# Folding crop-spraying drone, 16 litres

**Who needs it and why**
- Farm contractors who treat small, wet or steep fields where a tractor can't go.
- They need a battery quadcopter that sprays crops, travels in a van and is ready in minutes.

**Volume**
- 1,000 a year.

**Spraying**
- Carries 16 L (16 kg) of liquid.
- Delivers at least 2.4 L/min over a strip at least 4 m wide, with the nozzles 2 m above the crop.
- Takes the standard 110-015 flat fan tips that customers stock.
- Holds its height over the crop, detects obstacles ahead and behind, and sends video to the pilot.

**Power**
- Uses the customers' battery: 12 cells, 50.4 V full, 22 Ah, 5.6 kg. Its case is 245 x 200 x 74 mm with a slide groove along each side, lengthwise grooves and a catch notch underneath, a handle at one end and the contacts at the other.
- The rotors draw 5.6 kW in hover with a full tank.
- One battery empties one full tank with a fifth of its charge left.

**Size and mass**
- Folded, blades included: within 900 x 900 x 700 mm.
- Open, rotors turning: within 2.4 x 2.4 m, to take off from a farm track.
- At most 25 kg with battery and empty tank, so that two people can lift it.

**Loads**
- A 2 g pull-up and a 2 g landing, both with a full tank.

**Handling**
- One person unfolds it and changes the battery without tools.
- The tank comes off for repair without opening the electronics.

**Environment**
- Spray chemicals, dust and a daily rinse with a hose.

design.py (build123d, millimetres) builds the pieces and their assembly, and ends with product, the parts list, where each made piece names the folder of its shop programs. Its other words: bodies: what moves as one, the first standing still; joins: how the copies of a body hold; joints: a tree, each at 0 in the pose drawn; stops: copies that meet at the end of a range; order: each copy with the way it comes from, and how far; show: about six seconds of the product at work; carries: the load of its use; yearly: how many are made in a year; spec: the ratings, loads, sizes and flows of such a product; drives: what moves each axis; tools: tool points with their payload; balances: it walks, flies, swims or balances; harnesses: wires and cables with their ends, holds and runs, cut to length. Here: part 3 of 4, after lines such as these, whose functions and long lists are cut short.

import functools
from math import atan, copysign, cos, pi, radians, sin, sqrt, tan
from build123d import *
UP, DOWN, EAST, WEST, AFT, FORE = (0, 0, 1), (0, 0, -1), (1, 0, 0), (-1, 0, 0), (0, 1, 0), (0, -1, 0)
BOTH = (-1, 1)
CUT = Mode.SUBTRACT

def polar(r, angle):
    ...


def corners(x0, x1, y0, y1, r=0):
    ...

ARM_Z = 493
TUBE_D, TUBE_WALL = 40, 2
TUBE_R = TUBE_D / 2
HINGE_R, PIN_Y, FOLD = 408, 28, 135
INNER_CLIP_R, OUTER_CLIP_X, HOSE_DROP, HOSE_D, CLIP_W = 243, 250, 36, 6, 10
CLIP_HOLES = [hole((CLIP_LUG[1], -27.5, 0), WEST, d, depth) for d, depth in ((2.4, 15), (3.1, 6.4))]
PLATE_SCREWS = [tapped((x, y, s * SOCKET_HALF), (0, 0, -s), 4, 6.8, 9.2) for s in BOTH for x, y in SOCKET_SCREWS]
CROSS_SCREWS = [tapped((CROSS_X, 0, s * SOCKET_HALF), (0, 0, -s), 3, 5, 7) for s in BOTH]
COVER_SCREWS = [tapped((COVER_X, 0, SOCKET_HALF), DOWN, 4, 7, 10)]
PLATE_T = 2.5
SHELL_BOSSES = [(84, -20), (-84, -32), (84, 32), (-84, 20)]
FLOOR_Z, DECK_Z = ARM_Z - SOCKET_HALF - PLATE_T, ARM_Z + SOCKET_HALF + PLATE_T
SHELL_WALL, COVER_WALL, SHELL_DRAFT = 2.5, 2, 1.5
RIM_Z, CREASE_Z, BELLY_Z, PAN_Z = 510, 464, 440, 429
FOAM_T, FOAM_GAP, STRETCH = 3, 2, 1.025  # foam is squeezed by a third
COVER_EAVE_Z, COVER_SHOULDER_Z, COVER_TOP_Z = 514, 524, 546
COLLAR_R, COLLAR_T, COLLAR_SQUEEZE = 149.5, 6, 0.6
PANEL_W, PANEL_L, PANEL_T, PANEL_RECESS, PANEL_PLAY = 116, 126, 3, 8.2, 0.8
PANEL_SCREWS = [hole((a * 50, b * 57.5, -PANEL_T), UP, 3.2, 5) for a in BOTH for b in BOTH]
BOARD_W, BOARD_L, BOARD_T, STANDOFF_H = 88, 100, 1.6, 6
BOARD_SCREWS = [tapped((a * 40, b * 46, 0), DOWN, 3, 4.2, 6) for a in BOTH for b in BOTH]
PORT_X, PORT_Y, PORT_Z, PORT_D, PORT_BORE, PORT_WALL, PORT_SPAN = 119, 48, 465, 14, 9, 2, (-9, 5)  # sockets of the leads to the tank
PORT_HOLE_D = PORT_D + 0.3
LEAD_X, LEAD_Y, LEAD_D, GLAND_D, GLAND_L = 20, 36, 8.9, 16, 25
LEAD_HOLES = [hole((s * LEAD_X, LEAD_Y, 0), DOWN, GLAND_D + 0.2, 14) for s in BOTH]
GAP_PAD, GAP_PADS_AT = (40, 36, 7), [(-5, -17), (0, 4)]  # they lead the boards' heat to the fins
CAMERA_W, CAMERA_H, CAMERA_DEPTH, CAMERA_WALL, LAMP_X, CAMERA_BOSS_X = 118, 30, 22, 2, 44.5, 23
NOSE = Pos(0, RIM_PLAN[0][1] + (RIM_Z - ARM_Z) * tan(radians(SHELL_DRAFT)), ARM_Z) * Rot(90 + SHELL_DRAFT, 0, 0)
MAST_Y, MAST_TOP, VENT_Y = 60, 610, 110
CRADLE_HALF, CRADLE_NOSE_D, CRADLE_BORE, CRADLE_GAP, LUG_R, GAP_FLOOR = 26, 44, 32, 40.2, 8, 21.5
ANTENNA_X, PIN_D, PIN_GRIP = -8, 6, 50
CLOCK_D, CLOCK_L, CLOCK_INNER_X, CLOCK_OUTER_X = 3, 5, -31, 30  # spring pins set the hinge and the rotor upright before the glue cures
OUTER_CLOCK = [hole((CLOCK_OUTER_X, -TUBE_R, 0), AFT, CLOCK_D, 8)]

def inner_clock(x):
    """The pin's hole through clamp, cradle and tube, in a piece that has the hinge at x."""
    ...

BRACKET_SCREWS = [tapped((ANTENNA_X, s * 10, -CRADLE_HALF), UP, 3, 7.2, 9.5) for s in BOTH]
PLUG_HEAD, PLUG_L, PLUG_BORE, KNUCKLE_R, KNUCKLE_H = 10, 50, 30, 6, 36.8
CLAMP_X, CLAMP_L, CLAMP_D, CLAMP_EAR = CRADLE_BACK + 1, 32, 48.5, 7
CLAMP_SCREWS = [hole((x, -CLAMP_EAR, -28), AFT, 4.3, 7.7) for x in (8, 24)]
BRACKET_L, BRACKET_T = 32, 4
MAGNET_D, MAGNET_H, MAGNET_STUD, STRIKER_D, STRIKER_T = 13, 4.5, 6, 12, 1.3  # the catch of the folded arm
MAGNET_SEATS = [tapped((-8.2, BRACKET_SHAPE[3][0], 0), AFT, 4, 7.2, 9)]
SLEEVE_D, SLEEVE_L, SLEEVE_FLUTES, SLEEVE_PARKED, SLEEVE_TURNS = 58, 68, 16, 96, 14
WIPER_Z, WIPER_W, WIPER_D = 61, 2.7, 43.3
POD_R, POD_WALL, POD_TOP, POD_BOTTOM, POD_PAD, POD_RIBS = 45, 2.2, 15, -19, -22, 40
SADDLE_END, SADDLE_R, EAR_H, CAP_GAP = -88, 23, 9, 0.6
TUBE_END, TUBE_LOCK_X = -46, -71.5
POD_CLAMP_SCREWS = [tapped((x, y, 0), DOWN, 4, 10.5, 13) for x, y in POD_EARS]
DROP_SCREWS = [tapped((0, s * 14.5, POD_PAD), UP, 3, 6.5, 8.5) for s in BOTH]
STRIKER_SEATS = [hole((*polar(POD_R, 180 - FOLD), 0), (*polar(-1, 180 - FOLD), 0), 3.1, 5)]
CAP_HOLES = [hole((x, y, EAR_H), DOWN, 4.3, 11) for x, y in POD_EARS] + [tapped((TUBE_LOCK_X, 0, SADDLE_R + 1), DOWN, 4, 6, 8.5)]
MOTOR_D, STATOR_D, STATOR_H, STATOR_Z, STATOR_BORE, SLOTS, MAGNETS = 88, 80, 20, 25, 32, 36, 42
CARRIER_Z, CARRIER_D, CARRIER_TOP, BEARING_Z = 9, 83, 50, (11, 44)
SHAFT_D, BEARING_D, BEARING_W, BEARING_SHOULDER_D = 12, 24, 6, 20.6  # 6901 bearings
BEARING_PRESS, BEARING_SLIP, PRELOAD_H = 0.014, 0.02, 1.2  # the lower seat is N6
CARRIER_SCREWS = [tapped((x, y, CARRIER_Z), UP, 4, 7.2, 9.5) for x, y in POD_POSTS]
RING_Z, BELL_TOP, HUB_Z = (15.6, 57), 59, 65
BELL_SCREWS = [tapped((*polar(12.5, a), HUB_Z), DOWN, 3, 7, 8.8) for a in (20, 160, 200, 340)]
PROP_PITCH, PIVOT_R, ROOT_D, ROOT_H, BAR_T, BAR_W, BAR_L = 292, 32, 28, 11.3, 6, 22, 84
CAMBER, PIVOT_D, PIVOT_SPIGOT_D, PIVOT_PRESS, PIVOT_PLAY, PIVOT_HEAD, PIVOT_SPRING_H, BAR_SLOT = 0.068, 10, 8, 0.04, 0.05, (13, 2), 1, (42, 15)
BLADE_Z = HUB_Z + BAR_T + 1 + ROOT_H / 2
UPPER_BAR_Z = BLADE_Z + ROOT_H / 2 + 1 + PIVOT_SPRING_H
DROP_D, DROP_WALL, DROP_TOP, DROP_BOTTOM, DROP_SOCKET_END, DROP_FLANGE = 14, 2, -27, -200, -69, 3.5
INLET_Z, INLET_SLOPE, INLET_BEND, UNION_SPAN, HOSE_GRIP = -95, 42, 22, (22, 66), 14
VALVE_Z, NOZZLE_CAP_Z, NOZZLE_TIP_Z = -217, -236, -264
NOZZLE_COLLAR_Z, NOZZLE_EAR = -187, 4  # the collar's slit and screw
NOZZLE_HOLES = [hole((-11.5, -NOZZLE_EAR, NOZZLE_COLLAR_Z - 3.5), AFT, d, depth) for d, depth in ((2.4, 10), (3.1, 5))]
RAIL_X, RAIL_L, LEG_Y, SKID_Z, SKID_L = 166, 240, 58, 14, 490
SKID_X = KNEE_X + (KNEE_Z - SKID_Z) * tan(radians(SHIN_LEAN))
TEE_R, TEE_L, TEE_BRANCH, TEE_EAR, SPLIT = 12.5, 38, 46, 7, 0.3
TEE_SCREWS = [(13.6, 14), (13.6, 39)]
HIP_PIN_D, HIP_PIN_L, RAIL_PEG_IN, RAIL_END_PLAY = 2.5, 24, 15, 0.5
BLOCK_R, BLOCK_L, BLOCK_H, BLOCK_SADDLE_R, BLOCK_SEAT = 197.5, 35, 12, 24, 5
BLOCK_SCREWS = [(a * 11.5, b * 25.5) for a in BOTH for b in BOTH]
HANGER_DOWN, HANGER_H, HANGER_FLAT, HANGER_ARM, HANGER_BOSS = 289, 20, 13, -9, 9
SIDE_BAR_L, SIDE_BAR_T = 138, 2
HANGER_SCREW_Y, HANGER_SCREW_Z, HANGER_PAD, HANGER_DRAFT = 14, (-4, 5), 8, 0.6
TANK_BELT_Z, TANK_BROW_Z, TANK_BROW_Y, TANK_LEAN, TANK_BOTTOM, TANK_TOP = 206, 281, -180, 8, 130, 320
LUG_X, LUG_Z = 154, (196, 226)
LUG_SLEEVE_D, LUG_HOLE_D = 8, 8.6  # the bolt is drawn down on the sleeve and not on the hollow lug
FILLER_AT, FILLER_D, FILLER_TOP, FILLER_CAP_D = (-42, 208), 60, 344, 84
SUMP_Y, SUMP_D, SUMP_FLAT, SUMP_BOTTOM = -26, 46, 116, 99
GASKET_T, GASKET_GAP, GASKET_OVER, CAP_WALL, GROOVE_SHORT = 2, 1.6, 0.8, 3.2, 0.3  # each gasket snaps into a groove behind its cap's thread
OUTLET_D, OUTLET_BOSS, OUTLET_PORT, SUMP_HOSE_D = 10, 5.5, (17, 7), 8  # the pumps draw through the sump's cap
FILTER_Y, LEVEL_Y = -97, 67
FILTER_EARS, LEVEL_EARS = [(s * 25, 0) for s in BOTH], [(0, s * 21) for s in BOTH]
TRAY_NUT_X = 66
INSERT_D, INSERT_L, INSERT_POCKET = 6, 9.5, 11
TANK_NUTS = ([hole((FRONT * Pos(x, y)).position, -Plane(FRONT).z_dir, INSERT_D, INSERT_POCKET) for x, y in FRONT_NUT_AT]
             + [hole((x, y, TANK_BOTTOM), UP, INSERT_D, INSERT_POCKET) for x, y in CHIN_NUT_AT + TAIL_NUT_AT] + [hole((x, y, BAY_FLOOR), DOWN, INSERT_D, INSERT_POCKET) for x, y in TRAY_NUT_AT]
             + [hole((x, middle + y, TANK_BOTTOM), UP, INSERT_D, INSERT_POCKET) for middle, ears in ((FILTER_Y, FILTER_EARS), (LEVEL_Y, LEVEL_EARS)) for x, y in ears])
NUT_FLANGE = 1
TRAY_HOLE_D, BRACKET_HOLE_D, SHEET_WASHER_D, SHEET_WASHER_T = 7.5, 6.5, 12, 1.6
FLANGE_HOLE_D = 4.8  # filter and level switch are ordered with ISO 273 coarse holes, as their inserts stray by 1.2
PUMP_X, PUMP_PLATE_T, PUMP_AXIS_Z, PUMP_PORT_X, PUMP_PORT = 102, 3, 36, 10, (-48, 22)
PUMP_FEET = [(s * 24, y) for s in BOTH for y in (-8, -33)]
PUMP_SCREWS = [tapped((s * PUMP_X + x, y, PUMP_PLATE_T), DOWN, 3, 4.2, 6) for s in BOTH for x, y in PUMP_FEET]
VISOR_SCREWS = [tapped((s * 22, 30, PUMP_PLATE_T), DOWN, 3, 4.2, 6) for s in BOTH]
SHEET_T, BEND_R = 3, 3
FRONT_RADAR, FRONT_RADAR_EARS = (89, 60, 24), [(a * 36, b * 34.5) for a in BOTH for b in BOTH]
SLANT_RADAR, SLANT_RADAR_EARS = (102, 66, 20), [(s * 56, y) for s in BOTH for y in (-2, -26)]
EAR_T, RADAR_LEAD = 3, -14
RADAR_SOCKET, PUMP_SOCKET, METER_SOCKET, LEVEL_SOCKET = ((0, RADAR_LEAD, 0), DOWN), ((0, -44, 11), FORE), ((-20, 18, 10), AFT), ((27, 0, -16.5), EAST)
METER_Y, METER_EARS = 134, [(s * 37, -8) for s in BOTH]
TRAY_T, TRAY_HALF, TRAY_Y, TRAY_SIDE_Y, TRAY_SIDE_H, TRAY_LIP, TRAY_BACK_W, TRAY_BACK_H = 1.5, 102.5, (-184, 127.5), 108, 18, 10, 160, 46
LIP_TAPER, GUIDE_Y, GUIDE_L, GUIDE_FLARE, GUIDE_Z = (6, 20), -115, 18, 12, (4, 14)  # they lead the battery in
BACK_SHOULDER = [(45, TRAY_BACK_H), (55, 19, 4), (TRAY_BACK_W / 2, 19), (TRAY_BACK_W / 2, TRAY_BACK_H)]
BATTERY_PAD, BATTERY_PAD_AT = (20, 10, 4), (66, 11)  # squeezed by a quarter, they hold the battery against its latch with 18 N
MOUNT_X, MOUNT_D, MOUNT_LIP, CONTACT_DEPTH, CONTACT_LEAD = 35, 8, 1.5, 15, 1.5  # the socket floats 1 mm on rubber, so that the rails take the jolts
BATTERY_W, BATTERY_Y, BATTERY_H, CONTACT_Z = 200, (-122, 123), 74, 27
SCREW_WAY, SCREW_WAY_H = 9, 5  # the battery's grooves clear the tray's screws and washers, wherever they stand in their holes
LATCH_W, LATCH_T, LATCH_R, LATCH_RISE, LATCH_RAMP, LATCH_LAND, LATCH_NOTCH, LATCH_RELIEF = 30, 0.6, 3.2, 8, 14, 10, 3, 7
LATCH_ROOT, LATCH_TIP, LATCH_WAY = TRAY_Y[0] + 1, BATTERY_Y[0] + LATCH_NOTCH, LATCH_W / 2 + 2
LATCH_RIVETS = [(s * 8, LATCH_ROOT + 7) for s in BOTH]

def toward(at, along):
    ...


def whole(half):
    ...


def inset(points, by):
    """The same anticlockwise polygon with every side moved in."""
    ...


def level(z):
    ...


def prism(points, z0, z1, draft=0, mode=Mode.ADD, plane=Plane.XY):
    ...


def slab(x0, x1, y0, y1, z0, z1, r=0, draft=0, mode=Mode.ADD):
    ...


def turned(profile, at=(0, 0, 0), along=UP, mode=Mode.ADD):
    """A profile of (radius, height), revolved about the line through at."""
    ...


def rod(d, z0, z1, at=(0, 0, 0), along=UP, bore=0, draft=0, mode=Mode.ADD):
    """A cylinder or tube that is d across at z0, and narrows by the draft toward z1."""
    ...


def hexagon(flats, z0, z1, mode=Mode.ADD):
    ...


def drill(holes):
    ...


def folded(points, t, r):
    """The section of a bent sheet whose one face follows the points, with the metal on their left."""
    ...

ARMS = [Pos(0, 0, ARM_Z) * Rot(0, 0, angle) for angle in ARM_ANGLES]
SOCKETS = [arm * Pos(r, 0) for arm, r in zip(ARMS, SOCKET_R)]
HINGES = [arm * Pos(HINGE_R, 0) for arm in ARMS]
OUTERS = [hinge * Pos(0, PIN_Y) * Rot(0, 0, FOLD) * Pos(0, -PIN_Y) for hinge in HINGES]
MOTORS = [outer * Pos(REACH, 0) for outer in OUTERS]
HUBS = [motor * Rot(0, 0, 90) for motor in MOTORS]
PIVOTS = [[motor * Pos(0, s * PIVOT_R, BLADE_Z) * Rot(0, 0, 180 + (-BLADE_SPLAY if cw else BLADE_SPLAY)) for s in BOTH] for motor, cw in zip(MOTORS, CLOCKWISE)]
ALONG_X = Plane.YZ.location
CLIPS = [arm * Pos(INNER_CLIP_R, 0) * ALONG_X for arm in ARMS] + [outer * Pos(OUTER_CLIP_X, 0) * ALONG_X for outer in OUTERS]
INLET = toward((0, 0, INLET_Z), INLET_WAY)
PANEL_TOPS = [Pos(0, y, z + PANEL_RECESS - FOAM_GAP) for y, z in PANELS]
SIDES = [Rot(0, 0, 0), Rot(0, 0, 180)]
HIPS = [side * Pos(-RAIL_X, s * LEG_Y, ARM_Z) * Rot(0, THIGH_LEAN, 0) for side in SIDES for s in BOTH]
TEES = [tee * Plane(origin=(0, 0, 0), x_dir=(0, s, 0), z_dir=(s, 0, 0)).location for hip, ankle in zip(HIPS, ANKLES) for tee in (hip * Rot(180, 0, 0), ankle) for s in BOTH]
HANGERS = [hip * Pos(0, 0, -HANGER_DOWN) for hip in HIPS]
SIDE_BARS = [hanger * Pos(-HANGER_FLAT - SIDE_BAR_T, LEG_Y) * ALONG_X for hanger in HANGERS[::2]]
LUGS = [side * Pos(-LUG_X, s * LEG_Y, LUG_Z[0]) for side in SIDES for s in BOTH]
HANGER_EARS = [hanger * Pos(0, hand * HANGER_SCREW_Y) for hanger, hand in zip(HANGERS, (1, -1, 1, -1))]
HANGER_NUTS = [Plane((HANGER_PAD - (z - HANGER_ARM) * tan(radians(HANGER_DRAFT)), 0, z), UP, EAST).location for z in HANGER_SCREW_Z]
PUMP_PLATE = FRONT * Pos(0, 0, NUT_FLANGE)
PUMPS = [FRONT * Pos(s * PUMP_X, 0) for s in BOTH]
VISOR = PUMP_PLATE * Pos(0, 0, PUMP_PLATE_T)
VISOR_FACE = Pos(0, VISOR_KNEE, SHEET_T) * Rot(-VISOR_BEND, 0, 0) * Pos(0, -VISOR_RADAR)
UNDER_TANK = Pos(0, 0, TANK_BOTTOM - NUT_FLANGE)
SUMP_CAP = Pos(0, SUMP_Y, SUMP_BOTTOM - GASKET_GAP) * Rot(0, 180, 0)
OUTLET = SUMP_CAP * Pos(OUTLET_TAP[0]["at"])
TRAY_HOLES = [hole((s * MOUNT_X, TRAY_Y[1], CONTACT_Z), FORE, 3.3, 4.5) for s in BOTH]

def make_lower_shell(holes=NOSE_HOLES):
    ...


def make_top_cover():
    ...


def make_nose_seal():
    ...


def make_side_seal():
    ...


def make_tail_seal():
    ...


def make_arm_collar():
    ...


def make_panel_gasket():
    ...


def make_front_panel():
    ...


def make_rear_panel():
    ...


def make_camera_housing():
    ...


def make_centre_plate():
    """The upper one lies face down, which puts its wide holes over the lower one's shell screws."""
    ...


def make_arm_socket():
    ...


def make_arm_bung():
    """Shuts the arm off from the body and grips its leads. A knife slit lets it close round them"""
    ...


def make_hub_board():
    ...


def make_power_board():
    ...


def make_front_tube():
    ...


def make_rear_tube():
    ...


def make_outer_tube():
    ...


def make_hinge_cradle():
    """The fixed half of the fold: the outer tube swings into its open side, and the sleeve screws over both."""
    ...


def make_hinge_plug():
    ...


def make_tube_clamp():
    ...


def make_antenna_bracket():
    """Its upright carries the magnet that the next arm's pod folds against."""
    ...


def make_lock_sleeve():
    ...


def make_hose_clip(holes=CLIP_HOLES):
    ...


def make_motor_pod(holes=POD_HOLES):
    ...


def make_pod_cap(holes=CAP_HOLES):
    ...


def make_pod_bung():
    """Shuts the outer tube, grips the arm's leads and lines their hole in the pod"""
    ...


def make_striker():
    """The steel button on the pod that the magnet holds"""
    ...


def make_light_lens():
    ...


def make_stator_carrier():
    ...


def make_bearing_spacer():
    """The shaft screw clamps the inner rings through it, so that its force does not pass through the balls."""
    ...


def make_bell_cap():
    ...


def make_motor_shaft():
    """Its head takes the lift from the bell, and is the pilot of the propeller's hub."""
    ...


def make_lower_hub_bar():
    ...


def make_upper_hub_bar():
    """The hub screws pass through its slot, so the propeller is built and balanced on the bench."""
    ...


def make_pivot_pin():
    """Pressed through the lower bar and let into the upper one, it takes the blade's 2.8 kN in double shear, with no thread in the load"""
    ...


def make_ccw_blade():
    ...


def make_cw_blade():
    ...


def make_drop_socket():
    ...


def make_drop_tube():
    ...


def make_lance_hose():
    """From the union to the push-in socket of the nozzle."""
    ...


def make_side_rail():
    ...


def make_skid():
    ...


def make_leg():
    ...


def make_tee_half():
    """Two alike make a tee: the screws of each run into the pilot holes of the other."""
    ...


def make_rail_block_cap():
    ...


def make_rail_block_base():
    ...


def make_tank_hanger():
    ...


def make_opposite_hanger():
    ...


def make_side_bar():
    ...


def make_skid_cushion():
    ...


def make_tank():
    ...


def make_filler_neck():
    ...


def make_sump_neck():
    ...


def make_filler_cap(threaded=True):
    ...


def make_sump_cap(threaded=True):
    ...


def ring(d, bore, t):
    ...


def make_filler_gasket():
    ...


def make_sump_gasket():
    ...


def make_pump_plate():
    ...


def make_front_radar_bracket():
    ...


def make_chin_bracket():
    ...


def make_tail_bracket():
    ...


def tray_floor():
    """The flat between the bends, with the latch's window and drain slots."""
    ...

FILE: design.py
BACK_OPENINGS = [corners(-25, 25, CONTACT_Z - 8, CONTACT_Z + 8, 3)] + [[(s * x, *rest) for x, *rest in BACK_SHOULDER] for s in BOTH]


def make_battery_tray():
    bend, lip, (ahead, flare) = 2 * TRAY_T, TRAY_HALF - TRAY_LIP, polar(GUIDE_L, GUIDE_FLARE)
    with BuildPart() as tray:
        prism(folded([(TRAY_HALF - bend - 1, 0), (TRAY_HALF, 0), (TRAY_HALF, TRAY_SIDE_H), (TRAY_HALF - TRAY_LIP, TRAY_SIDE_H)], TRAY_T, TRAY_T), -TRAY_SIDE_Y, TRAY_SIDE_Y, plane=Plane.XZ)
        prism([(lip, -TRAY_SIDE_Y), (lip + LIP_TAPER[0], -TRAY_SIDE_Y), (lip, LIP_TAPER[1] - TRAY_SIDE_Y)], TRAY_SIDE_H - TRAY_T, TRAY_SIDE_H, mode=CUT)
        prism(folded([(TRAY_HALF + flare, GUIDE_Y - ahead), (TRAY_HALF, GUIDE_Y), (TRAY_HALF, -TRAY_SIDE_Y)], TRAY_T, TRAY_T), *GUIDE_Z)
        mirror(about=Plane.YZ)
        prism(folded([(TRAY_Y[1] - bend - 1, 0), (TRAY_Y[1], 0), (TRAY_Y[1], TRAY_BACK_H)], TRAY_T, TRAY_T), -TRAY_BACK_W / 2, TRAY_BACK_W / 2, plane=Plane.YZ)
        extrude(tray_floor(), TRAY_T)
        for opening in BACK_OPENINGS:
            prism(opening, -TRAY_Y[1], -TRAY_Y[1] + TRAY_T, mode=CUT, plane=Plane.XZ)
        drill(TRAY_HOLES)
    return tray.part


def pad(sizes):
    with BuildPart() as sheet:
        with BuildSketch():
            RectangleRounded(*sizes[:2], 1)
        extrude(amount=sizes[2])
    return sheet.part


def make_battery_pad():
    return pad(BATTERY_PAD)


def make_battery_latch():
    """A pawl: the battery rides in over its ramp, its tip springs into the battery's notch, and a thumb on its crest frees it."""
    crest = LATCH_TIP - LATCH_LAND
    knee = crest - LATCH_RISE / tan(radians(LATCH_RAMP))
    with BuildPart() as latch:
        prism(folded([(LATCH_TIP, LATCH_RISE), (crest, LATCH_RISE), (knee, 0), (LATCH_ROOT, 0)], LATCH_T, LATCH_R), -LATCH_W / 2, LATCH_W / 2, plane=Plane.YZ)
        for x, y in LATCH_RIVETS:
            rod(3.1, 0, -LATCH_T, (x, y, 0), mode=CUT)
    return latch.part


# Standard parts

def cap_screw(m, length):
    head = {3: 5.5, 4: 7, 5: 8.5}[m] / 2
    with BuildPart() as screw:
        turned([(0, -length), (m / 2, -length), (m / 2, 0), (head, 0), (head, m), (0, m)])
        hexagon({3: 2.5, 4: 3, 5: 4}[m], 0.45 * m, m, CUT)
    return screw.part


def button_screw(m, length):
    head, high = {3: 5.7, 4: 7.6, 5: 9.5, 6: 10.5}[m] / 2, 0.55 * m
    with BuildPart() as screw:
        turned([(0, -length), (m / 2, -length), (m / 2, 0), (head, 0), (head, 0.15 * high), (0.9 * head, 0.4 * high), (0.45 * head, high), (0, high)])
        hexagon({3: 2, 4: 2.5, 5: 3, 6: 4}[m], 0.4 * high, high, CUT)
    return screw.part


def tapping_screw(d, length):
    head, high = 0.945 * d, 0.83 * d
    with BuildPart() as screw:
        turned([(0, -length), (0.1 * d, -length), (d / 2, 0.8 * d - length), (d / 2, 0), (head, 0), (head, 0.58 * high), (0.66 * head, high), (0, high)])
        hexagon(0.7 * d, 0.46 * high, high, CUT)
    return screw.part


def lock_nut(m):
    flats, metal, high = {3: (5.5, 2.4, 4), 5: (8, 4.7, 6.2)}[m]
    with BuildPart() as nut:
        hexagon(flats, 0, metal)
        rod(0.94 * flats, metal, high, draft=16)
        rod(m, 0, high, mode=CUT)
    return nut.part


def thin_nut(m, flats, high=3):
    with BuildPart() as nut:
        hexagon(flats, 0, high)
        rod(m, 0, high, mode=CUT)
    return nut.part


def revolved(profile):
    with BuildPart() as part:
        turned(profile)
    return part.part


def make_hinge_pin():
    d, length, m, thread_length, head, high = PIN_D, PIN_GRIP, 5, 9.5, 10, 4.5
    shoulder, neck = d / 2 - 0.015, 0.385 * m
    with BuildPart() as screw:
        turned([(0, -thread_length), (m / 2, -thread_length), (m / 2, -2), (neck, -2), (neck, 0), (shoulder, 0), (shoulder, length), (head / 2, length), (head / 2, length + high, 0.6), (0, length + high)])
        hexagon(d / 2, length + 0.4 * high, length + high, CUT)
    return screw.part


def make_standoff():
    with BuildPart() as post:
        hexagon(5.5, 0, STANDOFF_H)
        rod(3, -4, 0)
        rod(3, 0.8, STANDOFF_H, mode=CUT)
    return post.part


def make_pot_magnet():
    return revolved([(0, -MAGNET_STUD), (2, -MAGNET_STUD), (2, 0), (MAGNET_D / 2, 0, 0.5), (MAGNET_D / 2, MAGNET_H), (0, MAGNET_H)])


def make_tank_insert():
    with BuildPart() as insert:
        rod(INSERT_D + 0.05, 0, INSERT_L)  # the root of its 6.4 knurl
        rod(10, 0, -NUT_FLANGE)
        rod(4, -NUT_FLANGE, INSERT_L - 1, mode=CUT)
    return insert.part


def wave_washer(d, bore, t, high):
    """Three waves, at its working height."""
    wave = (high - t) / 2
    rims = [Edge.make_spline([(*polar(across / 2, a), wave * (1 + cos(radians(3 * a)))) for a in range(0, 360, 10)], periodic=True) for across in (bore, d)]
    with BuildPart() as washer:
        extrude(Face.make_surface_from_curves(*rims), t, dir=UP)
    return washer.part


def make_clock_pin():
    r = CLOCK_D / 2
    with BuildPart() as pin:
        turned([(r - 0.6, 0), (r, 0), (r, 0.6 - CLOCK_L), (r - 0.2, -CLOCK_L), (r - 0.6, -CLOCK_L)])
        slab(-0.2, 0.2, 0, r, 0, -CLOCK_L, mode=CUT)
    return pin.part


def make_hip_pin():
    r, half = HIP_PIN_D / 2, HIP_PIN_L / 2
    with BuildPart() as pin:
        turned([(r - 0.45, -half), (r - 0.15, -half), (r, 0.7 - half), (r, half - 0.7), (r - 0.15, half), (r - 0.45, half)], along=EAST)
    return pin.part


def make_lead_gland():
    with BuildPart() as gland:
        turned([(0, -8), (GLAND_D / 2, -8), (GLAND_D / 2, 0), (7.6, 0), (7.6, 5.5), (10.6, 5.5), (10.6, 19), (7.6, GLAND_L), (0, GLAND_L)])
        hexagon(19, 0, 3.5)
        turned([(0, -8), (5.2, -8), (5.2, 12), (LEAD_D / 2, 14), (LEAD_D / 2, GLAND_L), (0, GLAND_L)], mode=CUT)
    return gland.part


def make_trunk_socket():
    back, mouth = PORT_SPAN
    return revolved([(0, back), (PORT_D / 2, back), (PORT_D / 2, 0), (9.5, 0), (9.5, 3), (8, mouth), (6, mouth), (6, mouth - 10), (4, mouth - 10), (4, mouth - 1), (0, mouth - 1)])


def make_socket_mount():
    seat, top = MOUNT_D / 2, EAR_T + 2 * MOUNT_LIP
    return revolved([(1.6, 0), (seat + 0.8, 0), (seat + 0.8, MOUNT_LIP), (seat, MOUNT_LIP), (seat, top - MOUNT_LIP), (seat + 2, top - MOUNT_LIP), (seat + 2, top), (1.6, top)])


def make_hinge_bush():
    return revolved([(3, -7), (3.8, -7), (4, -6.4), (4, 0), (6, 0), (6, 1), (3, 1, 0.9)])


def make_latch_rivet():
    grip = TRAY_T + LATCH_T
    return revolved([(0, -grip - 1.5), (2.4, -grip - 1.5, 1), (2.4, -grip), (1.5, -grip), (1.5, 0), (2.6, 0), (2.6, 1.8, 1.5), (0, 1.8)])


def make_sleeve_ring():
    with BuildPart() as seal:
        Torus(TUBE_R + 0.8, 1)
    return seal.part


def make_blind_grommet():
    seat, panel = PORT_HOLE_D / 2, PORT_WALL
    with BuildPart() as rubber:
        turned([(0, -panel - 3), (seat - 0.3, -panel - 3), (seat + 0.9, -panel - 0.6), (seat + 0.9, -panel), (seat, -panel), (seat, 0), (seat + 2.5, 0), (seat + 2.5, 2.5, 1), (0, 2.5)])
        rod(PORT_BORE, -panel - 3, 1, mode=CUT)
    return rubber.part


# Bought units

def make_wound_stator():
    shoe, top = STATOR_D / 2, STATOR_Z + STATOR_H
    with BuildPart() as stator:
        with BuildSketch(level(STATOR_Z)):
            Circle(shoe)
            with PolarLocations(shoe, SLOTS, 180 / SLOTS):
                Rectangle(3, 2, mode=CUT)
            with PolarLocations(22, 8):
                Circle(3.5, mode=CUT)
            Circle(STATOR_BORE / 2, mode=CUT)
        extrude(amount=STATOR_H)
        coil = slab(29, shoe - 2, -2.2, 2.2, STATOR_Z - 3, top + 3, mode=Mode.PRIVATE)
        with PolarLocations(0, SLOTS):
            add(coil)
    return stator.part


def make_magnet_ring():
    with BuildPart() as rotor:
        rod(MOTOR_D, *RING_Z, bore=84.8)
        magnet = slab(STATOR_D / 2 + 0.5, 42.6, -2.4, 2.4, STATOR_Z, STATOR_Z + STATOR_H, mode=Mode.PRIVATE)
        with PolarLocations(0, MAGNETS):
            add(magnet)
    return rotor.part


ESC_Z = (POD_BOTTOM + POD_WALL, -5)


def make_speed_controller():
    with BuildPart() as unit:
        slab(-16, 32, -20, 20, *ESC_Z, 3)
        for s in BOTH:
            rod(10, 2, 26, (0, s * 12, ESC_Z[1] + 3), EAST)
        slab(-2, 1, 4, 20, ESC_Z[1], 3)
        slab(28, 39, -5, 5, -7, 4, 1)
        rod(6, 39, 41.5, (0, 0, -1), EAST)
    return unit.part


def make_nozzle_body():
    valve = (0, 0, VALVE_Z)
    with BuildPart() as body:
        turned([(0, NOZZLE_COLLAR_Z), (9, NOZZLE_COLLAR_Z), (9, -201), (12, -201), (12, -203), (8, -203), (8, -229), (9.5, -229), (9.5, NOZZLE_CAP_Z - 12), (0, NOZZLE_CAP_Z - 12)])
        slab(-15, -7, -NOZZLE_EAR, NOZZLE_EAR, NOZZLE_COLLAR_Z - 7, NOZZLE_COLLAR_Z)
        turned([(0, -11), (10.5, -11, 4), (10.5, 14), (14, 14), (14, 17), (16.5, 17), (16.5, 29, 2), (9, 32), (9, 37), (6.5, 37), (6.5, 43, 1), (0, 43)], valve, WEST)
        for angle in range(0, 360, 60):
            y, z = polar(16.3, angle)
            rod(4, 17.5, 27, (0, y, VALVE_Z + z), WEST)
        rod(DROP_D + 0.1, NOZZLE_COLLAR_Z, DROP_BOTTOM, mode=CUT)
        slab(-16, 0, -0.5, 0.5, DROP_BOTTOM + 1, NOZZLE_COLLAR_Z, mode=CUT)
        drill(NOZZLE_HOLES)
        rod(HOSE_D, DROP_BOTTOM, DROP_BOTTOM - HOSE_GRIP, mode=CUT)
        rod(HOSE_D - 2, DROP_BOTTOM, NOZZLE_CAP_Z - 12, mode=CUT)
    return body.part


def make_nozzle_cap():
    top = NOZZLE_CAP_Z
    with BuildPart() as cap:
        prism(whole([(17, top - 22, 1), (17, top - 6, 2), (13, top - 2)]), -1.5, 1.5, plane=Plane.YZ)
        turned([(0, top), (14, top, 1), (14, top - 13), (11.5, top - 13), (11.5, top - 23, 1.5), (0, top - 23)])
        turned([(0, top), (9.5, top), (9.5, top - 12), (7.5, top - 12), (7.5, top - 21), (6, top - 21), (6, top - 23), (0, top - 23)], mode=CUT)
    return cap.part


def make_nozzle_tip():
    top = NOZZLE_CAP_Z - 12
    with BuildPart() as tip:
        turned([(3, top), (7.5, top), (7.5, top - 9), (6, top - 9), (6, NOZZLE_TIP_Z, 1), (0.5, NOZZLE_TIP_Z), (0.5, NOZZLE_TIP_Z + 3), (3, NOZZLE_TIP_Z + 5)])
        prism([(-1.2, NOZZLE_TIP_Z), (1.2, NOZZLE_TIP_Z), (0, NOZZLE_TIP_Z + 2.5)], -7, 7, mode=CUT, plane=Plane.XZ)
    return tip.part

def make_hose_union():
    a, b = UNION_SPAN
    half = [(2, HOSE_GRIP), (3, HOSE_GRIP), (3, 0), (6, 0), (6, 2), (4.5, 2), (4.5, 3), (6.5, 3), (6.5, 17), (4.8, 20)]
    return revolved([(r, a + z) for r, z in half] + [(r, b - z) for r, z in reversed(half)])


Y_PORTS = [(0, -20, 9), (-7, 20, 9), (7, 20, 9)]


def make_y_piece():
    with BuildPart() as fitting:
        slab(-12, 12, -6, 6, SIDE_BAR_T, 14, 2)
        for x, y, z in Y_PORTS:
            rod(12, y / 5, y, (x, 0, z), AFT)
        for x, y, z in Y_PORTS:
            rod(4, 0, y, (x, 0, z), AFT, mode=CUT)
        slab(-9.5, 9.5, -2, 2, 7.5, 11.5, mode=CUT)
        rod(3, SIDE_BAR_T, 6.8, mode=CUT)
    return fitting.part


def make_rod_antenna():
    return revolved([(0, 13), (3, 13), (3, 0), (4.6, 0), (4.6, -12), (4.2, -13), (4.2, -102, 3), (0, -102)])


def make_rtk_antenna():
    return revolved([(0, -9), (3, -9), (3, 0), (12, 0), (12, 55, 2), (0, 55)])


def make_compass_mast():
    top = MAST_TOP - COVER_TOP_Z
    return revolved([(0, -7), (6, -7), (6, 0), (10, 0), (10, 3), (4, 7), (4, top - 15), (17, top - 12), (17, top, 4), (0, top)])


def make_breather():
    return revolved([(0, -7), (6, -7), (6, 0), (8.5, 0), (8.5, 6, 2), (0, 6)])


def make_cap_vent():
    return revolved([(0, -2), (7, -2), (7, 0), (6, 0), (6, 2.5), (9, 2.5), (9, 5, 1.5), (0, 5)])


# width, length, height, and place on the top plate
CONTROLLER, RECEIVER, RADIO, PAD_T = (72, 44, 14, 0, 16), (32, 48, 12, -63, -2), (32, 56, 13, 63, 2), 2
# Their sockets (plug, place, way out, width and height) and antenna jacks
CONTROLLER_SOCKETS, CASE_SOCKET_Z = [("JST PHD 2x9", 0, -22, FORE, 20.4, 5.6), ("JST GH 4", -20, 22, AFT, 6.7, 4.6)], 9
RECEIVER_SOCKETS, RECEIVER_JACKS = [("JST GH 4", 16, -15, EAST, 6.7, 4.6)], [(-4, -19), (8, -19)]
RADIO_SOCKETS, RADIO_JACKS = [("JST GH 5", -16, -19, WEST, 8, 4.6)], [(-8, -23), (4, -23), (4, 23), (-8, 23)]


def case(sizes, sockets, jacks=()):
    width, length, height = sizes[:3]
    with BuildPart() as box:
        slab(-width / 2, width / 2, -length / 2, length / 2, PAD_T, PAD_T + height, 3)
        chamfer(box.faces().sort_by(Axis.Z)[-1].edges(), 1)
        slab(3 - width / 2, width / 2 - 3, 3 - length / 2, length / 2 - 3, 0, PAD_T, 2)
        for _, x, y, out, wide, high in sockets:
            prism(corners(-high / 2, high / 2, -wide / 2, wide / 2), 0, -5.5, mode=CUT, plane=Plane((x, y, CASE_SOCKET_Z), UP, out))
        for x, y in jacks:
            rod(2, 0, 1.2, (x, y, PAD_T + height))
    return box.part


def make_camera():
    seat = CAMERA_DEPTH - CAMERA_WALL
    with BuildPart() as camera:
        slab(-9.5, 9.5, -9.5, 9.5, seat - 12, seat, 1.5)
        turned([(0, seat), (6.4, seat), (6.4, seat + 4.5), (4.5, seat + 4.5), (4.5, seat + 3), (0, seat + 4)])
    return camera.part


def make_lamp():
    seat = CAMERA_DEPTH - CAMERA_WALL
    return revolved([(0, seat - 12), (10, seat - 12), (10, seat), (7.9, seat), (7.9, seat + 4, 2.5), (0, seat + 4)])


def plug_seat(size, at, out):
    """The mouth of a unit's M5 or M8 socket"""
    d, deep = {5: (7, 5), 8: (11, 7)}[size]
    rod(d, 0, -deep, at, out, bore=size - 2, mode=CUT)


def radar(sizes, ears):
    width, length, height = sizes
    with BuildPart() as unit:
        slab(-width / 2, width / 2, -length / 2, length / 2, 0, height, 4)
        chamfer(unit.faces().sort_by(Axis.Z)[-1].edges(), 1.5)
        with BuildPart(mode=CUT):
            slab(-width, width, -length, length, height - 9, height - 8)
            slab(0.7 - width / 2, width / 2 - 0.7, 0.7 - length / 2, length / 2 - 0.7, 0, height, 3.3, mode=CUT)
        for x, y in ears:
            slab(x - 5.5, x + 5.5, y - 5.5, y + 5.5, 0, EAR_T, 2)
            rod(3.3, 0, EAR_T, (x, y, 0), mode=CUT)
        plug_seat(5, *RADAR_SOCKET)
    return unit.part


def make_front_radar():
    width, length, face = FRONT_RADAR
    with BuildPart() as unit:
        add(radar(FRONT_RADAR, FRONT_RADAR_EARS))
        for x, y in corners(4.5 - width / 2, width / 2 - 4.5, 4.5 - length / 2, length / 2 - 4.5):
            slab(x - copysign(4, x), 2 * x, y - copysign(4, y), 2 * y, face - 4, face, 4, mode=CUT)
            rod(5, face - 4, face - 2, (x, y, 0), bore=2)
        turned([(0, 29), (3, 29), (3, 35), (1.6, 36), (1.6, 64, 1), (0, 64)], (20, 0, 19), FORE)
    return unit.part


def make_slant_radar():
    face = SLANT_RADAR[2]
    with BuildPart() as unit:
        add(radar(SLANT_RADAR, SLANT_RADAR_EARS))
        slab(-34, 4, -19, 19, face - 0.6, face, 3, mode=CUT)
        with BuildPart(mode=CUT):
            for gap, mode in ((0.8, Mode.ADD), (0, CUT)):
                slab(-60, gap - 43, -20 - gap, 20 + gap, face - 8, face, 3 + gap, mode=mode)
    return unit.part


def make_pump():
    """Y runs up the motor's axis, and Z away from the tank."""
    axis, foot = (0, 0, PUMP_AXIS_Z), NUT_FLANGE + PUMP_PLATE_T
    with BuildPart() as pump:
        turned([(0, -6), (21.5, -6), (21.5, 32, 1.5), (0, 32)], axis, AFT)
        prism([(-18, -44, 8), (18, -44, 8), (18, -5), (-18, -5)], foot, 52)
        prism([(-15, -49, 13), (15, -49, 13), (15, -15), (19, -12), (19, -6.5, 1), (-19, -6.5, 1), (-19, -12), (-15, -15)], 49, 57)
        for x, y in PUMP_FEET:
            slab(x / 2, x * 1.18, y - 4, y + 4, foot, foot + EAR_T, 2)
            rod(3.3, foot, foot + EAR_T, (x, y, 0), mode=CUT)
        for s in BOTH:
            turned([(0, -39), (4, -39, 3), (4, -20, 3), (0, -20)], (s * 6, 0, 56), AFT)
            rod(7, 57, 59.5, (s * 6.5, -14, 0))
            rod(4.5, 57, 58.5, (s * 15.5, -9.5, 0))
            rod(6, -19, 2, (s * 18, 0, PUMP_AXIS_Z - 12), AFT)
            rod(9, PUMP_PORT[0], -38, (s * PUMP_PORT_X, 0, PUMP_PORT[1]), AFT)
        rod(4.5, 57, 58.5, (0, -44.5, 0))
        for s in BOTH:
            rod(4, PUMP_PORT[0], -33, (s * PUMP_PORT_X, 0, PUMP_PORT[1]), AFT, mode=CUT)
        slab(-13, 13, -35, -30, PUMP_PORT[1] - 3, 46, mode=CUT)
        turned([(0, -27), (9, -27), (9, -15), (2.55, -15), (2.55, 0), (19, 0), (19, 25), (2.55, 25), (2.55, 30.1), (0, 30.1)], axis, AFT, CUT)
        plug_seat(8, *PUMP_SOCKET)
    return pump.part


def make_pump_rotor():
    with BuildPart() as rotor:
        turned([(0, -26.9), (2.5, -26.9), (2.5, 2), (18, 2), (18, 23), (2.5, 23), (2.5, 30), (0, 30)], (0, 0, PUMP_AXIS_Z), AFT)
        rod(13, -24, -18, (1.5, 0, PUMP_AXIS_Z), AFT)
    return rotor.part


FILTER_PORT, FILTER_INLET_Z = (19, -16), -38.5


def tank_ears(ears):
    """The flange by which a unit hangs on two of the tank's inserts."""
    (x0, y0), (x1, y1) = ears
    slab(x0 - 5.5, x1 + 5.5, y0 - 5.5, y1 + 5.5, -NUT_FLANGE, -NUT_FLANGE - EAR_T, 5)
    for x, y in ears:
        rod(FLANGE_HOLE_D, 0, -NUT_FLANGE - EAR_T, (x, y, 0), mode=CUT)


def make_sump_outlet():
    reach, drop = OUTLET_PORT
    with BuildPart() as banjo:
        turned([(0, -5), (OUTLET_D / 2, -5), (OUTLET_D / 2, 0), (7.5, 0), (7.5, 15), (0, 15)])
        hexagon(12, 15, 18)
        rod(13, 0, reach, (0, 0, drop), FORE)
        rod(6.5, -5, drop + 4, mode=CUT)
        rod(SUMP_HOSE_D - 2, 0, reach, (0, 0, drop), FORE, mode=CUT)
    return banjo.part


def make_outlet_filter():
    reach, drop = FILTER_PORT
    with BuildPart() as bowl:
        turned([(0, -NUT_FLANGE), (16, -NUT_FLANGE), (16, -9), (14, -9), (14, -45, 1.5), (0, -45)])
        tank_ears(FILTER_EARS)
        for outlet, inlet, mode in ((9, 12, Mode.ADD), (HOSE_D - 2, SUMP_HOSE_D - 2, CUT)):
            rod(outlet, -reach, reach, (0, 0, drop), EAST, mode=mode)
            rod(inlet, 0, reach, (0, 0, FILTER_INLET_Z), AFT, mode=mode)
        rod(22, -10, -42, mode=CUT)
    return bowl.part


def make_level_switch():
    """It senses the liquid through the tank's floor."""
    with BuildPart() as switch:
        turned([(0, 0), (15, 0), (15, -5), (11, -5), (11, -26), (15, -27), (15, -39, 1), (0, -39)])
        tank_ears(LEVEL_EARS)
        slab(0, 27, -6, 6, -21, -12, 2)
        plug_seat(5, *LEVEL_SOCKET)
    return switch.part


METER_SIZE, METER_PORT_X, METER_PORT_Z = (64, 36, 16), 18, 9


def make_flow_meter():
    width, length, height = METER_SIZE
    with BuildPart() as meter:
        slab(-width / 2, width / 2, -length / 2, length / 2, 0, height, 4)
        for x, y in METER_EARS:
            slab(x - 6, x + 6, y - 5, y + 5, 0, EAR_T, 2)
            rod(3.3, 0, EAR_T, (x, y, 0), mode=CUT)
        for d, mode in ((9, Mode.ADD), (4, CUT)):
            for s in BOTH:
                rod(d, -length / 2 - 8, 12, (s * METER_PORT_X, 0, METER_PORT_Z), AFT, mode=mode)
                rod(d + 0.4, s * (METER_PORT_X - 3), s * (width / 2 + 8), (0, 8, METER_PORT_Z), EAST, mode=mode)
        plug_seat(5, *METER_SOCKET)
    return meter.part


CONTACT_NOSE = corners(-22.8, 22.8, CONTACT_Z - 6, CONTACT_Z + 6, 3)


def make_battery():
    half, (front, back), top = BATTERY_W / 2, BATTERY_Y, TRAY_T + BATTERY_H
    face = Plane.XZ.offset(-front)
    with BuildPart() as pack:
        slab(-half, half, front, back, TRAY_T, top, 5)
        for x, w, high in ((-TRAY_NUT_X, SCREW_WAY, SCREW_WAY_H), (0, LATCH_WAY, 3), (TRAY_NUT_X, SCREW_WAY, SCREW_WAY_H)):
            slab(x - w, x + w, front, back, TRAY_T, TRAY_T + high, mode=CUT)
        notch = [(front, 0), (LATCH_TIP + LATCH_RISE * tan(radians(LATCH_RELIEF)), 0), (LATCH_TIP, LATCH_RISE), (front, LATCH_RISE)]
        prism(notch, -LATCH_WAY, LATCH_WAY, mode=CUT, plane=Plane.YZ)
        low, high, throat = TRAY_SIDE_H - TRAY_T - 0.7, TRAY_SIDE_H + 0.7, TRAY_SIDE_Y - 5
        rail = [(front, low), (throat, low), (back, low - 3), (back, high + 3), (throat, high), (front, high)]
        for s in BOTH:
            prism(rail, s * (TRAY_HALF - TRAY_LIP - 0.5), s * half, mode=CUT, plane=Plane.YZ)
            slab(s * (half - 1.5), s * half, -76, 90, 26, top - 8, mode=CUT)
            groove = slab(s * (half - 1.5), s * half, -100, -82, 0, 2.5, mode=Mode.PRIVATE)
            with Locations([(0, 0, z) for z in range(28, 72, 7)]):
                add(groove, mode=CUT)
        groove = slab(-half, half, -2.5, 2.5, top - 2, top, mode=Mode.PRIVATE)
        with Locations([(0, y, 0) for y in range(-98, 100, 14)]):
            add(groove, mode=CUT)
        prism(corners(-64, 64, 22, top - 8, 4), 0, 6, plane=face)
        prism(corners(-33, 33, 35, 52, 4), 5, 6, mode=CUT, plane=face)
        rod(9, 5, 6.5, (-24, front, 43.5), FORE)
        for x in (-6, 3, 12, 21):
            prism(corners(x - 1.5, x + 1.5, 40, 47), 5, 5.6, plane=face)
        for s in BOTH:
            prism([(front, 18), (front, top - 2), (front - 12, top - 2, 3), (front - 20, 48, 40), (front - 12, 18, 3)], s * 63, s * 76, plane=Plane.YZ)
            prism([(front - 10, top - 2), (front - 18, 48, 40), (front - 10, 18), (front - 25, 18), (front - 25, top - 2)], s * 66.5, s * 72.5, mode=CUT, plane=Plane.YZ)
            prism(corners(s * 42 - 11, s * 42 + 11, top - 15, top - 1, 2), 0, 14, plane=face)
            for z in (24, 40):
                prism(corners(s * 87 - 4, s * 87 + 4, z, z + 12), 0, -2, mode=CUT, plane=face)
        slab(-64, 64, front - 12, front, top - 12, top - 3)
        prism(inset(CONTACT_NOSE, -0.2), -back, CONTACT_DEPTH + 2 - back, mode=CUT, plane=Plane.XZ)
        prism(inset(CONTACT_NOSE, -0.2 - CONTACT_LEAD), -back, CONTACT_LEAD + 1 - back, 45, CUT, Plane.XZ)
        for h in TRAY_HOLES:
            rod(12, 0, 13, h["at"], FORE, mode=CUT)
    return pack.part


SOCKET_TOP, SOCKET_POLE = 44, (27, 145, 33)


def make_battery_socket():
    back, side = Plane.XZ.offset(-TRAY_Y[1] - MOUNT_LIP), SOCKET_POLE[0]
    tip = TRAY_Y[1] + MOUNT_LIP - BATTERY_Y[1] + CONTACT_DEPTH
    with BuildPart() as socket:
        prism(corners(-MOUNT_X - 8, MOUNT_X + 8, CONTACT_Z - 11, CONTACT_Z + 11, 3), 0, -EAR_T, plane=back)
        prism(corners(-side, side, CONTACT_Z - 11, SOCKET_TOP, 3), 0, -25, plane=back)
        prism(CONTACT_NOSE, 0, tip, plane=back)
        chamfer(socket.faces().sort_by(Axis.Y)[0].edges(), CONTACT_LEAD)
        for h in TRAY_HOLES:
            rod(MOUNT_D, 0, MOUNT_LIP + EAR_T, h["at"], AFT, mode=CUT)
        for s in BOTH:
            rod(8, s * side, s * (side - 18), (0, *SOCKET_POLE[1:]), EAST, mode=CUT)
    return socket.part


def heads(holes, above=0):
    """Where the screws for these holes bear, that far outside the holes' mouths."""
    return [toward(Vector(h["at"]) - Vector(h["along"]) * above, -Vector(h["along"])) for h in holes]


def each(frames, places, part):
    return [frame * place * part for frame in frames for place in places]


HERE, FLIP = [Pos()], Rot(0, 180, 0)
BLOCKS = [ARMS[k] * Pos(BLOCK_R, 0) * Rot(180 * (k % 2), 0, 0) for k in range(4)]
SHELL_PORTS = [[Pos(a * PORT_X, b * PORT_Y, PORT_Z) * FLIP for b in BOTH] for a in BOTH]
SLEEVE_AT = Pos(SLEEVE_PARKED, 0) * ALONG_X
SHEET_SEATS = heads(TANK_NUTS[:4], NUT_FLANGE + PUMP_PLATE_T) + heads(TANK_NUTS[4:12], NUT_FLANGE + SHEET_T) + heads(TANK_NUTS[12:16], NUT_FLANGE + TRAY_T)

if __name__ == "__main__":
    m3x6, m3x8, m3x10, m3x12, m4x16 = button_screw(3, 6), button_screw(3, 8), button_screw(3, 10), cap_screw(3, 12), cap_screw(4, 16)
    m4x8, m4x10, short_tapping, long_tapping, nut = button_screw(4, 8), button_screw(4, 10), tapping_screw(2.9, 9.5), tapping_screw(2.9, 13), lock_nut(5)
    assembly = Compound(children=[
        *each(HERE, [Pos(0, 0, FLOOR_Z), Pos(0, 0, DECK_Z) * FLIP], make_centre_plate()),  # Centre plate
        *each(SOCKETS, HERE, make_arm_socket()),  # Arm socket
        *each(SOCKETS, heads(PLATE_SCREWS, PLATE_T), m4x8),  # Plate screw
        *each(SOCKETS, heads(CROSS_SCREWS, PLATE_T), m3x8),  # Cross screw
        *each(ARMS, [Pos(COLLAR_R, 0) * ALONG_X], make_arm_collar()),  # Arm collar
        *each(SOCKETS, [ALONG_X], make_arm_bung()),  # Arm bung
        make_lower_shell(),  # Lower shell-1
        *each(HERE, [Pos(x, y, FLOOR_Z + PLATE_T) for x, y in SHELL_BOSSES], short_tapping),  # Shell screw
        *each(PANEL_TOPS, [Pos(0, 0, FOAM_GAP - FOAM_T)], make_panel_gasket()),  # Panel gasket
        PANEL_TOPS[0] * make_front_panel(),  # Front panel-1
        PANEL_TOPS[1] * make_rear_panel(),  # Rear panel-1
        *each(PANEL_TOPS, heads(PANEL_SCREWS), long_tapping),  # Panel screw
        *each(PANEL_TOPS, heads(BOARD_SCREWS), make_standoff()),  # Standoff
        PANEL_TOPS[0] * Pos(0, 0, STANDOFF_H) * make_hub_board(),  # Hub board-1
        PANEL_TOPS[1] * Pos(0, 0, STANDOFF_H) * make_power_board(),  # Power board-1
        *each(PANEL_TOPS, heads(BOARD_SCREWS, STANDOFF_H + BOARD_T), m3x6),  # Board screw
        *each(HERE, [panel * Pos(at) for panel, at in zip(PANEL_TOPS, GAP_PADS_AT)], pad(GAP_PAD)),  # Gap pad
        *each(PANEL_TOPS[1:], [place * FLIP for place in heads(LEAD_HOLES, -PANEL_T)], make_lead_gland()),  # Lead gland
        *each(PANEL_TOPS[1:], heads(LEAD_HOLES), thin_nut(GLAND_D, 20, 4.5)),  # Gland nut
        *each(SHELL_PORTS[0], HERE, make_blind_grommet()),  # Blind grommet
        *each(SHELL_PORTS[1], HERE, make_trunk_socket()),  # Trunk socket
        *each(SHELL_PORTS[1], [Pos(0, 0, -PORT_WALL) * FLIP], thin_nut(PORT_D, 17)),  # Trunk socket nut
        NOSE * make_camera_housing(),  # Camera housing-1
        NOSE * make_camera(),  # Camera-1
        *each([NOSE], [Pos(s * LAMP_X, 0) for s in BOTH], make_lamp()),  # Lamp
        *each([NOSE], [Pos(s * CAMERA_BOSS_X, 0, -SHELL_WALL) * FLIP for s in BOTH], short_tapping),  # Camera screw
        Pos(*CONTROLLER[3:], DECK_Z) * case(CONTROLLER, CONTROLLER_SOCKETS),  # Flight controller-1
        Pos(*RECEIVER[3:], DECK_Z) * case(RECEIVER, RECEIVER_SOCKETS, RECEIVER_JACKS),  # RTK receiver-1
        Pos(*RADIO[3:], DECK_Z) * case(RADIO, RADIO_SOCKETS, RADIO_JACKS),  # Radio-1
        Pos(0, 0, RIM_Z) * make_nose_seal(),  # Nose seal-1
        *each(SIDES, [Pos(0, 0, RIM_Z)], make_side_seal()),  # Side seal
        Pos(0, 0, RIM_Z) * make_tail_seal(),  # Tail seal-1
        make_top_cover(),  # Top cover-1
        *each(SOCKETS, heads(COVER_SCREWS, PLATE_T + COVER_WALL), ring(9, 4.3, 0.8)),  # Cover washer
        *each(SOCKETS, heads(COVER_SCREWS, PLATE_T + COVER_WALL + 0.8), m4x10),  # Cover screw
        Pos(0, MAST_Y, COVER_TOP_Z) * make_compass_mast(),  # Compass mast-1
        Pos(0, VENT_Y, COVER_TOP_Z) * make_breather(),  # Breather-1
        *each(HERE, [Pos(0, y, COVER_TOP_Z - COVER_WALL) * FLIP for y in (MAST_Y, VENT_Y)], thin_nut(12, 15)),  # Panel nut
        *each(ARMS[:2], HERE, make_front_tube()),  # Front tube
        *each(ARMS[2:], HERE, make_rear_tube()),  # Rear tube
        *each(HINGES, HERE, make_hinge_cradle()),  # Hinge cradle
        *each(HINGES, [Pos(CLAMP_X, 0)], make_tube_clamp()),  # Tube clamp
        *each([hinge * Pos(CLAMP_X, 0) for hinge in HINGES], heads(CLAMP_SCREWS), cap_screw(4, 14)),  # Clamp screw
        *each(HINGES, [Pos(ANTENNA_X, 0)], make_antenna_bracket()),  # Antenna bracket
        *each(HINGES, heads(BRACKET_SCREWS, BRACKET_T), m3x10),  # Bracket screw
        *each([hinge * Pos(ANTENNA_X, 0) for hinge in HINGES], heads(MAGNET_SEATS), make_pot_magnet()),  # Pot magnet
        *each(HINGES, [Pos(ANTENNA_X, 0, -CRADLE_HALF - BRACKET_T)], make_rod_antenna()),  # Rod antenna
        *each(HINGES[:2], [Pos(ANTENNA_X, 0, CRADLE_HALF)], make_rtk_antenna()),  # RTK antenna
        *each(HINGES[2:], [Pos(ANTENNA_X, 0, CRADLE_HALF)], button_screw(6, 8)),  # Blanking screw
        *each(HINGES, [Pos(0, PIN_Y, CRADLE_HALF - PIN_GRIP)], make_hinge_pin()),  # Hinge pin
        *each(HINGES, [Pos(0, PIN_Y, -CRADLE_HALF) * FLIP], nut),  # Hinge nut
        *each(OUTERS, HERE, make_hinge_plug()),  # Hinge plug
        *each(OUTERS, [toward((0, PIN_Y, s * KNUCKLE_H / 2), (0, 0, s)) for s in BOTH], make_hinge_bush()),  # Hinge bush
        *each(HINGES, [toward((0, PIN_Y, s * (KNUCKLE_H / 2 + 1)), (0, 0, s)) for s in BOTH], ring(12, 6.4, 0.5)),  # Hinge wave washer
        *each(OUTERS, HERE, make_outer_tube()),  # Outer tube
        *each(HINGES, heads(inner_clock(0), TUBE_R - TUBE_WALL + CLOCK_L - CRADLE_HALF), make_clock_pin()),  # Clock pin
        *each(OUTERS, heads(OUTER_CLOCK, -0.1), make_clock_pin()),  # Clock pin
        *each(OUTERS, [SLEEVE_AT], make_lock_sleeve()),  # Lock sleeve
        *each(OUTERS, [SLEEVE_AT * Pos(0, 0, WIPER_Z)], make_sleeve_ring()),  # Sleeve ring
        *each(CLIPS, HERE, make_hose_clip()),  # Hose clip
        *each(CLIPS, heads(CLIP_HOLES[:1]), long_tapping),  # Clip screw
        *each(MOTORS, HERE, make_motor_pod()),  # Motor pod
        *each(MOTORS, HERE, make_pod_cap()),  # Pod cap
        *each(MOTORS, [Pos(TUBE_END, 0) * ALONG_X], make_pod_bung()),  # Pod bung
        *each(MOTORS, heads(POD_CLAMP_SCREWS, EAR_H), m4x16),  # Pod screw
        *each(MOTORS, heads(CAP_HOLES[-1:]), button_screw(4, 6)),  # Tube screw
        *each(MOTORS, [Pos(0, 0, -1)], make_light_lens()),  # Light lens
        *each(MOTORS, heads(STRIKER_SEATS), make_striker()),  # Striker
        *each(MOTORS, HERE, make_speed_controller()),  # Speed controller
        *each(MOTORS, HERE, make_stator_carrier()),  # Stator carrier
        *each(MOTORS, heads(CARRIER_SCREWS, POD_WALL), cap_screw(4, 8)),  # Motor screw
        *each(MOTORS, HERE, make_wound_stator()),  # Wound stator
        *each(MOTORS, [Pos(0, 0, z) for z in BEARING_Z], ring(BEARING_D, 16.4, BEARING_W)),  # Bearing outer ring
        *each(MOTORS, [Pos(0, 0, z) for z in BEARING_Z], ring(15.8, SHAFT_D, BEARING_W)),  # Bearing inner ring
        *each(MOTORS, [Pos(0, 0, BEARING_Z[0] + BEARING_W)], make_bearing_spacer()),  # Bearing spacer
        *each(MOTORS, [Pos(0, 0, BEARING_Z[1] - PRELOAD_H)], wave_washer(23.6, 19.5, 0.3, PRELOAD_H)),  # Bearing wave washer
        *each(MOTORS, HERE, make_magnet_ring()),  # Magnet ring
        *each(HUBS, HERE, make_bell_cap()),  # Bell cap
        *each(MOTORS, HERE, make_motor_shaft()),  # Motor shaft
        *each(MOTORS, [Pos(0, 0, BEARING_Z[0]) * FLIP], ring(15, 5.3, 1.2)),  # Shaft washer
        *each(MOTORS, [Pos(0, 0, BEARING_Z[0] - 1.2) * FLIP], button_screw(5, 10)),  # Shaft screw
        *each(HUBS, [Pos(0, 0, HUB_Z)], make_lower_hub_bar()),  # Lower hub bar
        *each(HUBS, heads(BELL_SCREWS, BAR_T), m3x12),  # Hub screw
        *each(PIVOTS[0] + PIVOTS[2], HERE, make_cw_blade()),  # CW blade
        *each(PIVOTS[1] + PIVOTS[3], HERE, make_ccw_blade()),  # CCW blade
        *each(HUBS, [Pos(s * PIVOT_R, 0, z) for z in (HUB_Z + BAR_T, BLADE_Z + ROOT_H / 2) for s in BOTH], ring(22, PIVOT_D + 0.2, 1)),  # Blade washer
        *each(HUBS, [Pos(0, 0, UPPER_BAR_Z)], make_upper_hub_bar()),  # Upper hub bar
        *each(HUBS, [Pos(s * PIVOT_R, 0, UPPER_BAR_Z - PIVOT_SPRING_H) for s in BOTH], wave_washer(20, 10.5, 0.25, PIVOT_SPRING_H)),  # Blade wave washer
        *each(HUBS, [Pos(s * PIVOT_R, 0) for s in BOTH], make_pivot_pin()),  # Pivot pin
        *each(HUBS, [Pos(s * PIVOT_R, 0, UPPER_BAR_Z + BAR_T) for s in BOTH], ring(15, 5.3, 1.2)),  # Pivot washer
        *each(HUBS, [Pos(s * PIVOT_R, 0, UPPER_BAR_Z + BAR_T + 1.2) for s in BOTH], button_screw(5, 10)),  # Pivot screw
        *each(MOTORS, HERE, make_drop_socket()),  # Drop socket
        *each(MOTORS, heads(DROP_SCREWS, DROP_FLANGE), m3x8),  # Drop screw
        *each(MOTORS, HERE, make_drop_tube()),  # Drop tube
        *each(MOTORS, HERE, make_lance_hose()),  # Lance hose
        *each(MOTORS, [INLET], make_hose_union()),  # Hose union
        *each(MOTORS, HERE, make_nozzle_body()),  # Nozzle body
        *each(MOTORS, HERE, make_nozzle_tip()),  # Nozzle tip
        *each(MOTORS, HERE, make_nozzle_cap()),  # Nozzle cap
        *each(MOTORS, heads(NOZZLE_HOLES[:1]), short_tapping),  # Nozzle screw
        *each(BLOCKS, HERE, make_rail_block_cap()),  # Rail block cap
        *each(BLOCKS, HERE, make_rail_block_base()),  # Rail block base
        *each(BLOCKS, [Pos(x, y, BLOCK_SEAT) for x, y in BLOCK_SCREWS], tapping_screw(3.5, 16)),  # Block screw
        *each(SIDES, [Pos(-RAIL_X, 0, ARM_Z)], make_side_rail()),  # Side rail
        *each(HIPS, HERE, make_leg()),  # Leg
        *each(SIDES, [Pos(-SKID_X, 0, SKID_Z)], make_skid()),  # Skid
        *each(TEES, HERE, make_tee_half()),  # Tee half
        *each(TEES, [Pos(x, y, TEE_EAR) for x, y in TEE_SCREWS], long_tapping),  # Tee screw
        *each(HIPS, HERE, make_hip_pin()),  # Hip pin
        *each(SIDES, [toward((-SKID_X, s * SKID_L / 2, SKID_Z), (0, s, 0)) for s in BOTH], make_skid_cushion()),  # Skid cushion
        *each(HANGERS[::2], HERE, make_tank_hanger()),  # Tank hanger
        *each(HANGERS[1::2], HERE, make_opposite_hanger()),  # Opposite hanger
        *each(SIDE_BARS, HERE, make_side_bar()),  # Side bar
        *each(HANGER_EARS, [toward((-HANGER_FLAT - SIDE_BAR_T, 0, z), WEST) for z in HANGER_SCREW_Z], button_screw(3, 30)),  # Hanger screw
        *each(HANGER_EARS, HANGER_NUTS, lock_nut(3)),  # Hanger nut
        *each(SIDE_BARS, HERE, make_y_piece()),  # Y piece
        *each(SIDE_BARS, [FLIP], m3x6),  # Y screw
        make_tank(),  # Tank-1
        *each(LUGS, HERE, ring(LUG_SLEEVE_D, 5.3, LUG_Z[1] - LUG_Z[0])),  # Lug sleeve
        *each(LUGS, [Pos(0, 0, -HANGER_BOSS) * FLIP], cap_screw(5, 50)),  # Tank bolt
        *each(LUGS, [Pos(0, 0, LUG_Z[1] - LUG_Z[0])], ring(15, 5.3, 1.2)),  # Tank washer
        *each(LUGS, [Pos(0, 0, LUG_Z[1] - LUG_Z[0] + 1.2)], nut),  # Tank nut
        *each(HERE, [toward(h["at"], h["along"]) for h in TANK_NUTS], make_tank_insert()),  # Tank insert
        *each(SHEET_SEATS, HERE, ring(SHEET_WASHER_D, 4.3, SHEET_WASHER_T)),  # Sheet washer
        *each(SHEET_SEATS, [Pos(0, 0, SHEET_WASHER_T)], m4x10),  # Tank screw
        *each(HERE, heads(TANK_NUTS[16:], NUT_FLANGE + EAR_T), m4x10),  # Tank screw
        Pos(*FILLER_AT, TANK_TOP) * make_filler_neck(),  # Filler neck-1
        Pos(0, SUMP_Y, SUMP_FLAT) * FLIP * make_sump_neck(),  # Sump neck-1

        Pos(*FILLER_AT, FILLER_TOP + GASKET_GAP - GASKET_T) * make_filler_gasket(),  # Filler gasket-1
        Pos(*FILLER_AT, FILLER_TOP + GASKET_GAP) * make_filler_cap(),  # Filler cap-1
        Pos(*FILLER_AT, FILLER_TOP + GASKET_GAP) * make_cap_vent(),  # Cap vent-1
        Pos(0, SUMP_Y, SUMP_BOTTOM - GASKET_GAP) * make_sump_gasket(),  # Sump gasket-1
        SUMP_CAP * make_sump_cap(),  # Sump cap-1
        OUTLET * make_sump_outlet(),  # Sump outlet-1
        Pos(0, FILTER_Y, TANK_BOTTOM) * make_outlet_filter(),  # Outlet filter-1
        Pos(0, LEVEL_Y, TANK_BOTTOM) * make_level_switch(),  # Level switch-1
        PUMP_PLATE * make_pump_plate(),  # Pump plate-1
        *each(PUMPS, HERE, make_pump()),  # Pump
        *each(PUMPS, HERE, make_pump_rotor()),  # Pump rotor
        *each([PUMP_PLATE], heads(PUMP_SCREWS, EAR_T), m3x6),  # Pump screw
        VISOR * make_front_radar_bracket(),  # Front radar bracket-1
        *each([PUMP_PLATE], heads(VISOR_SCREWS, SHEET_T), m3x6),  # Front bracket screw
        VISOR * VISOR_FACE * make_front_radar(),  # Front radar-1
        UNDER_TANK * make_chin_bracket(),  # Chin bracket-1
        UNDER_TANK * make_tail_bracket(),  # Tail bracket-1
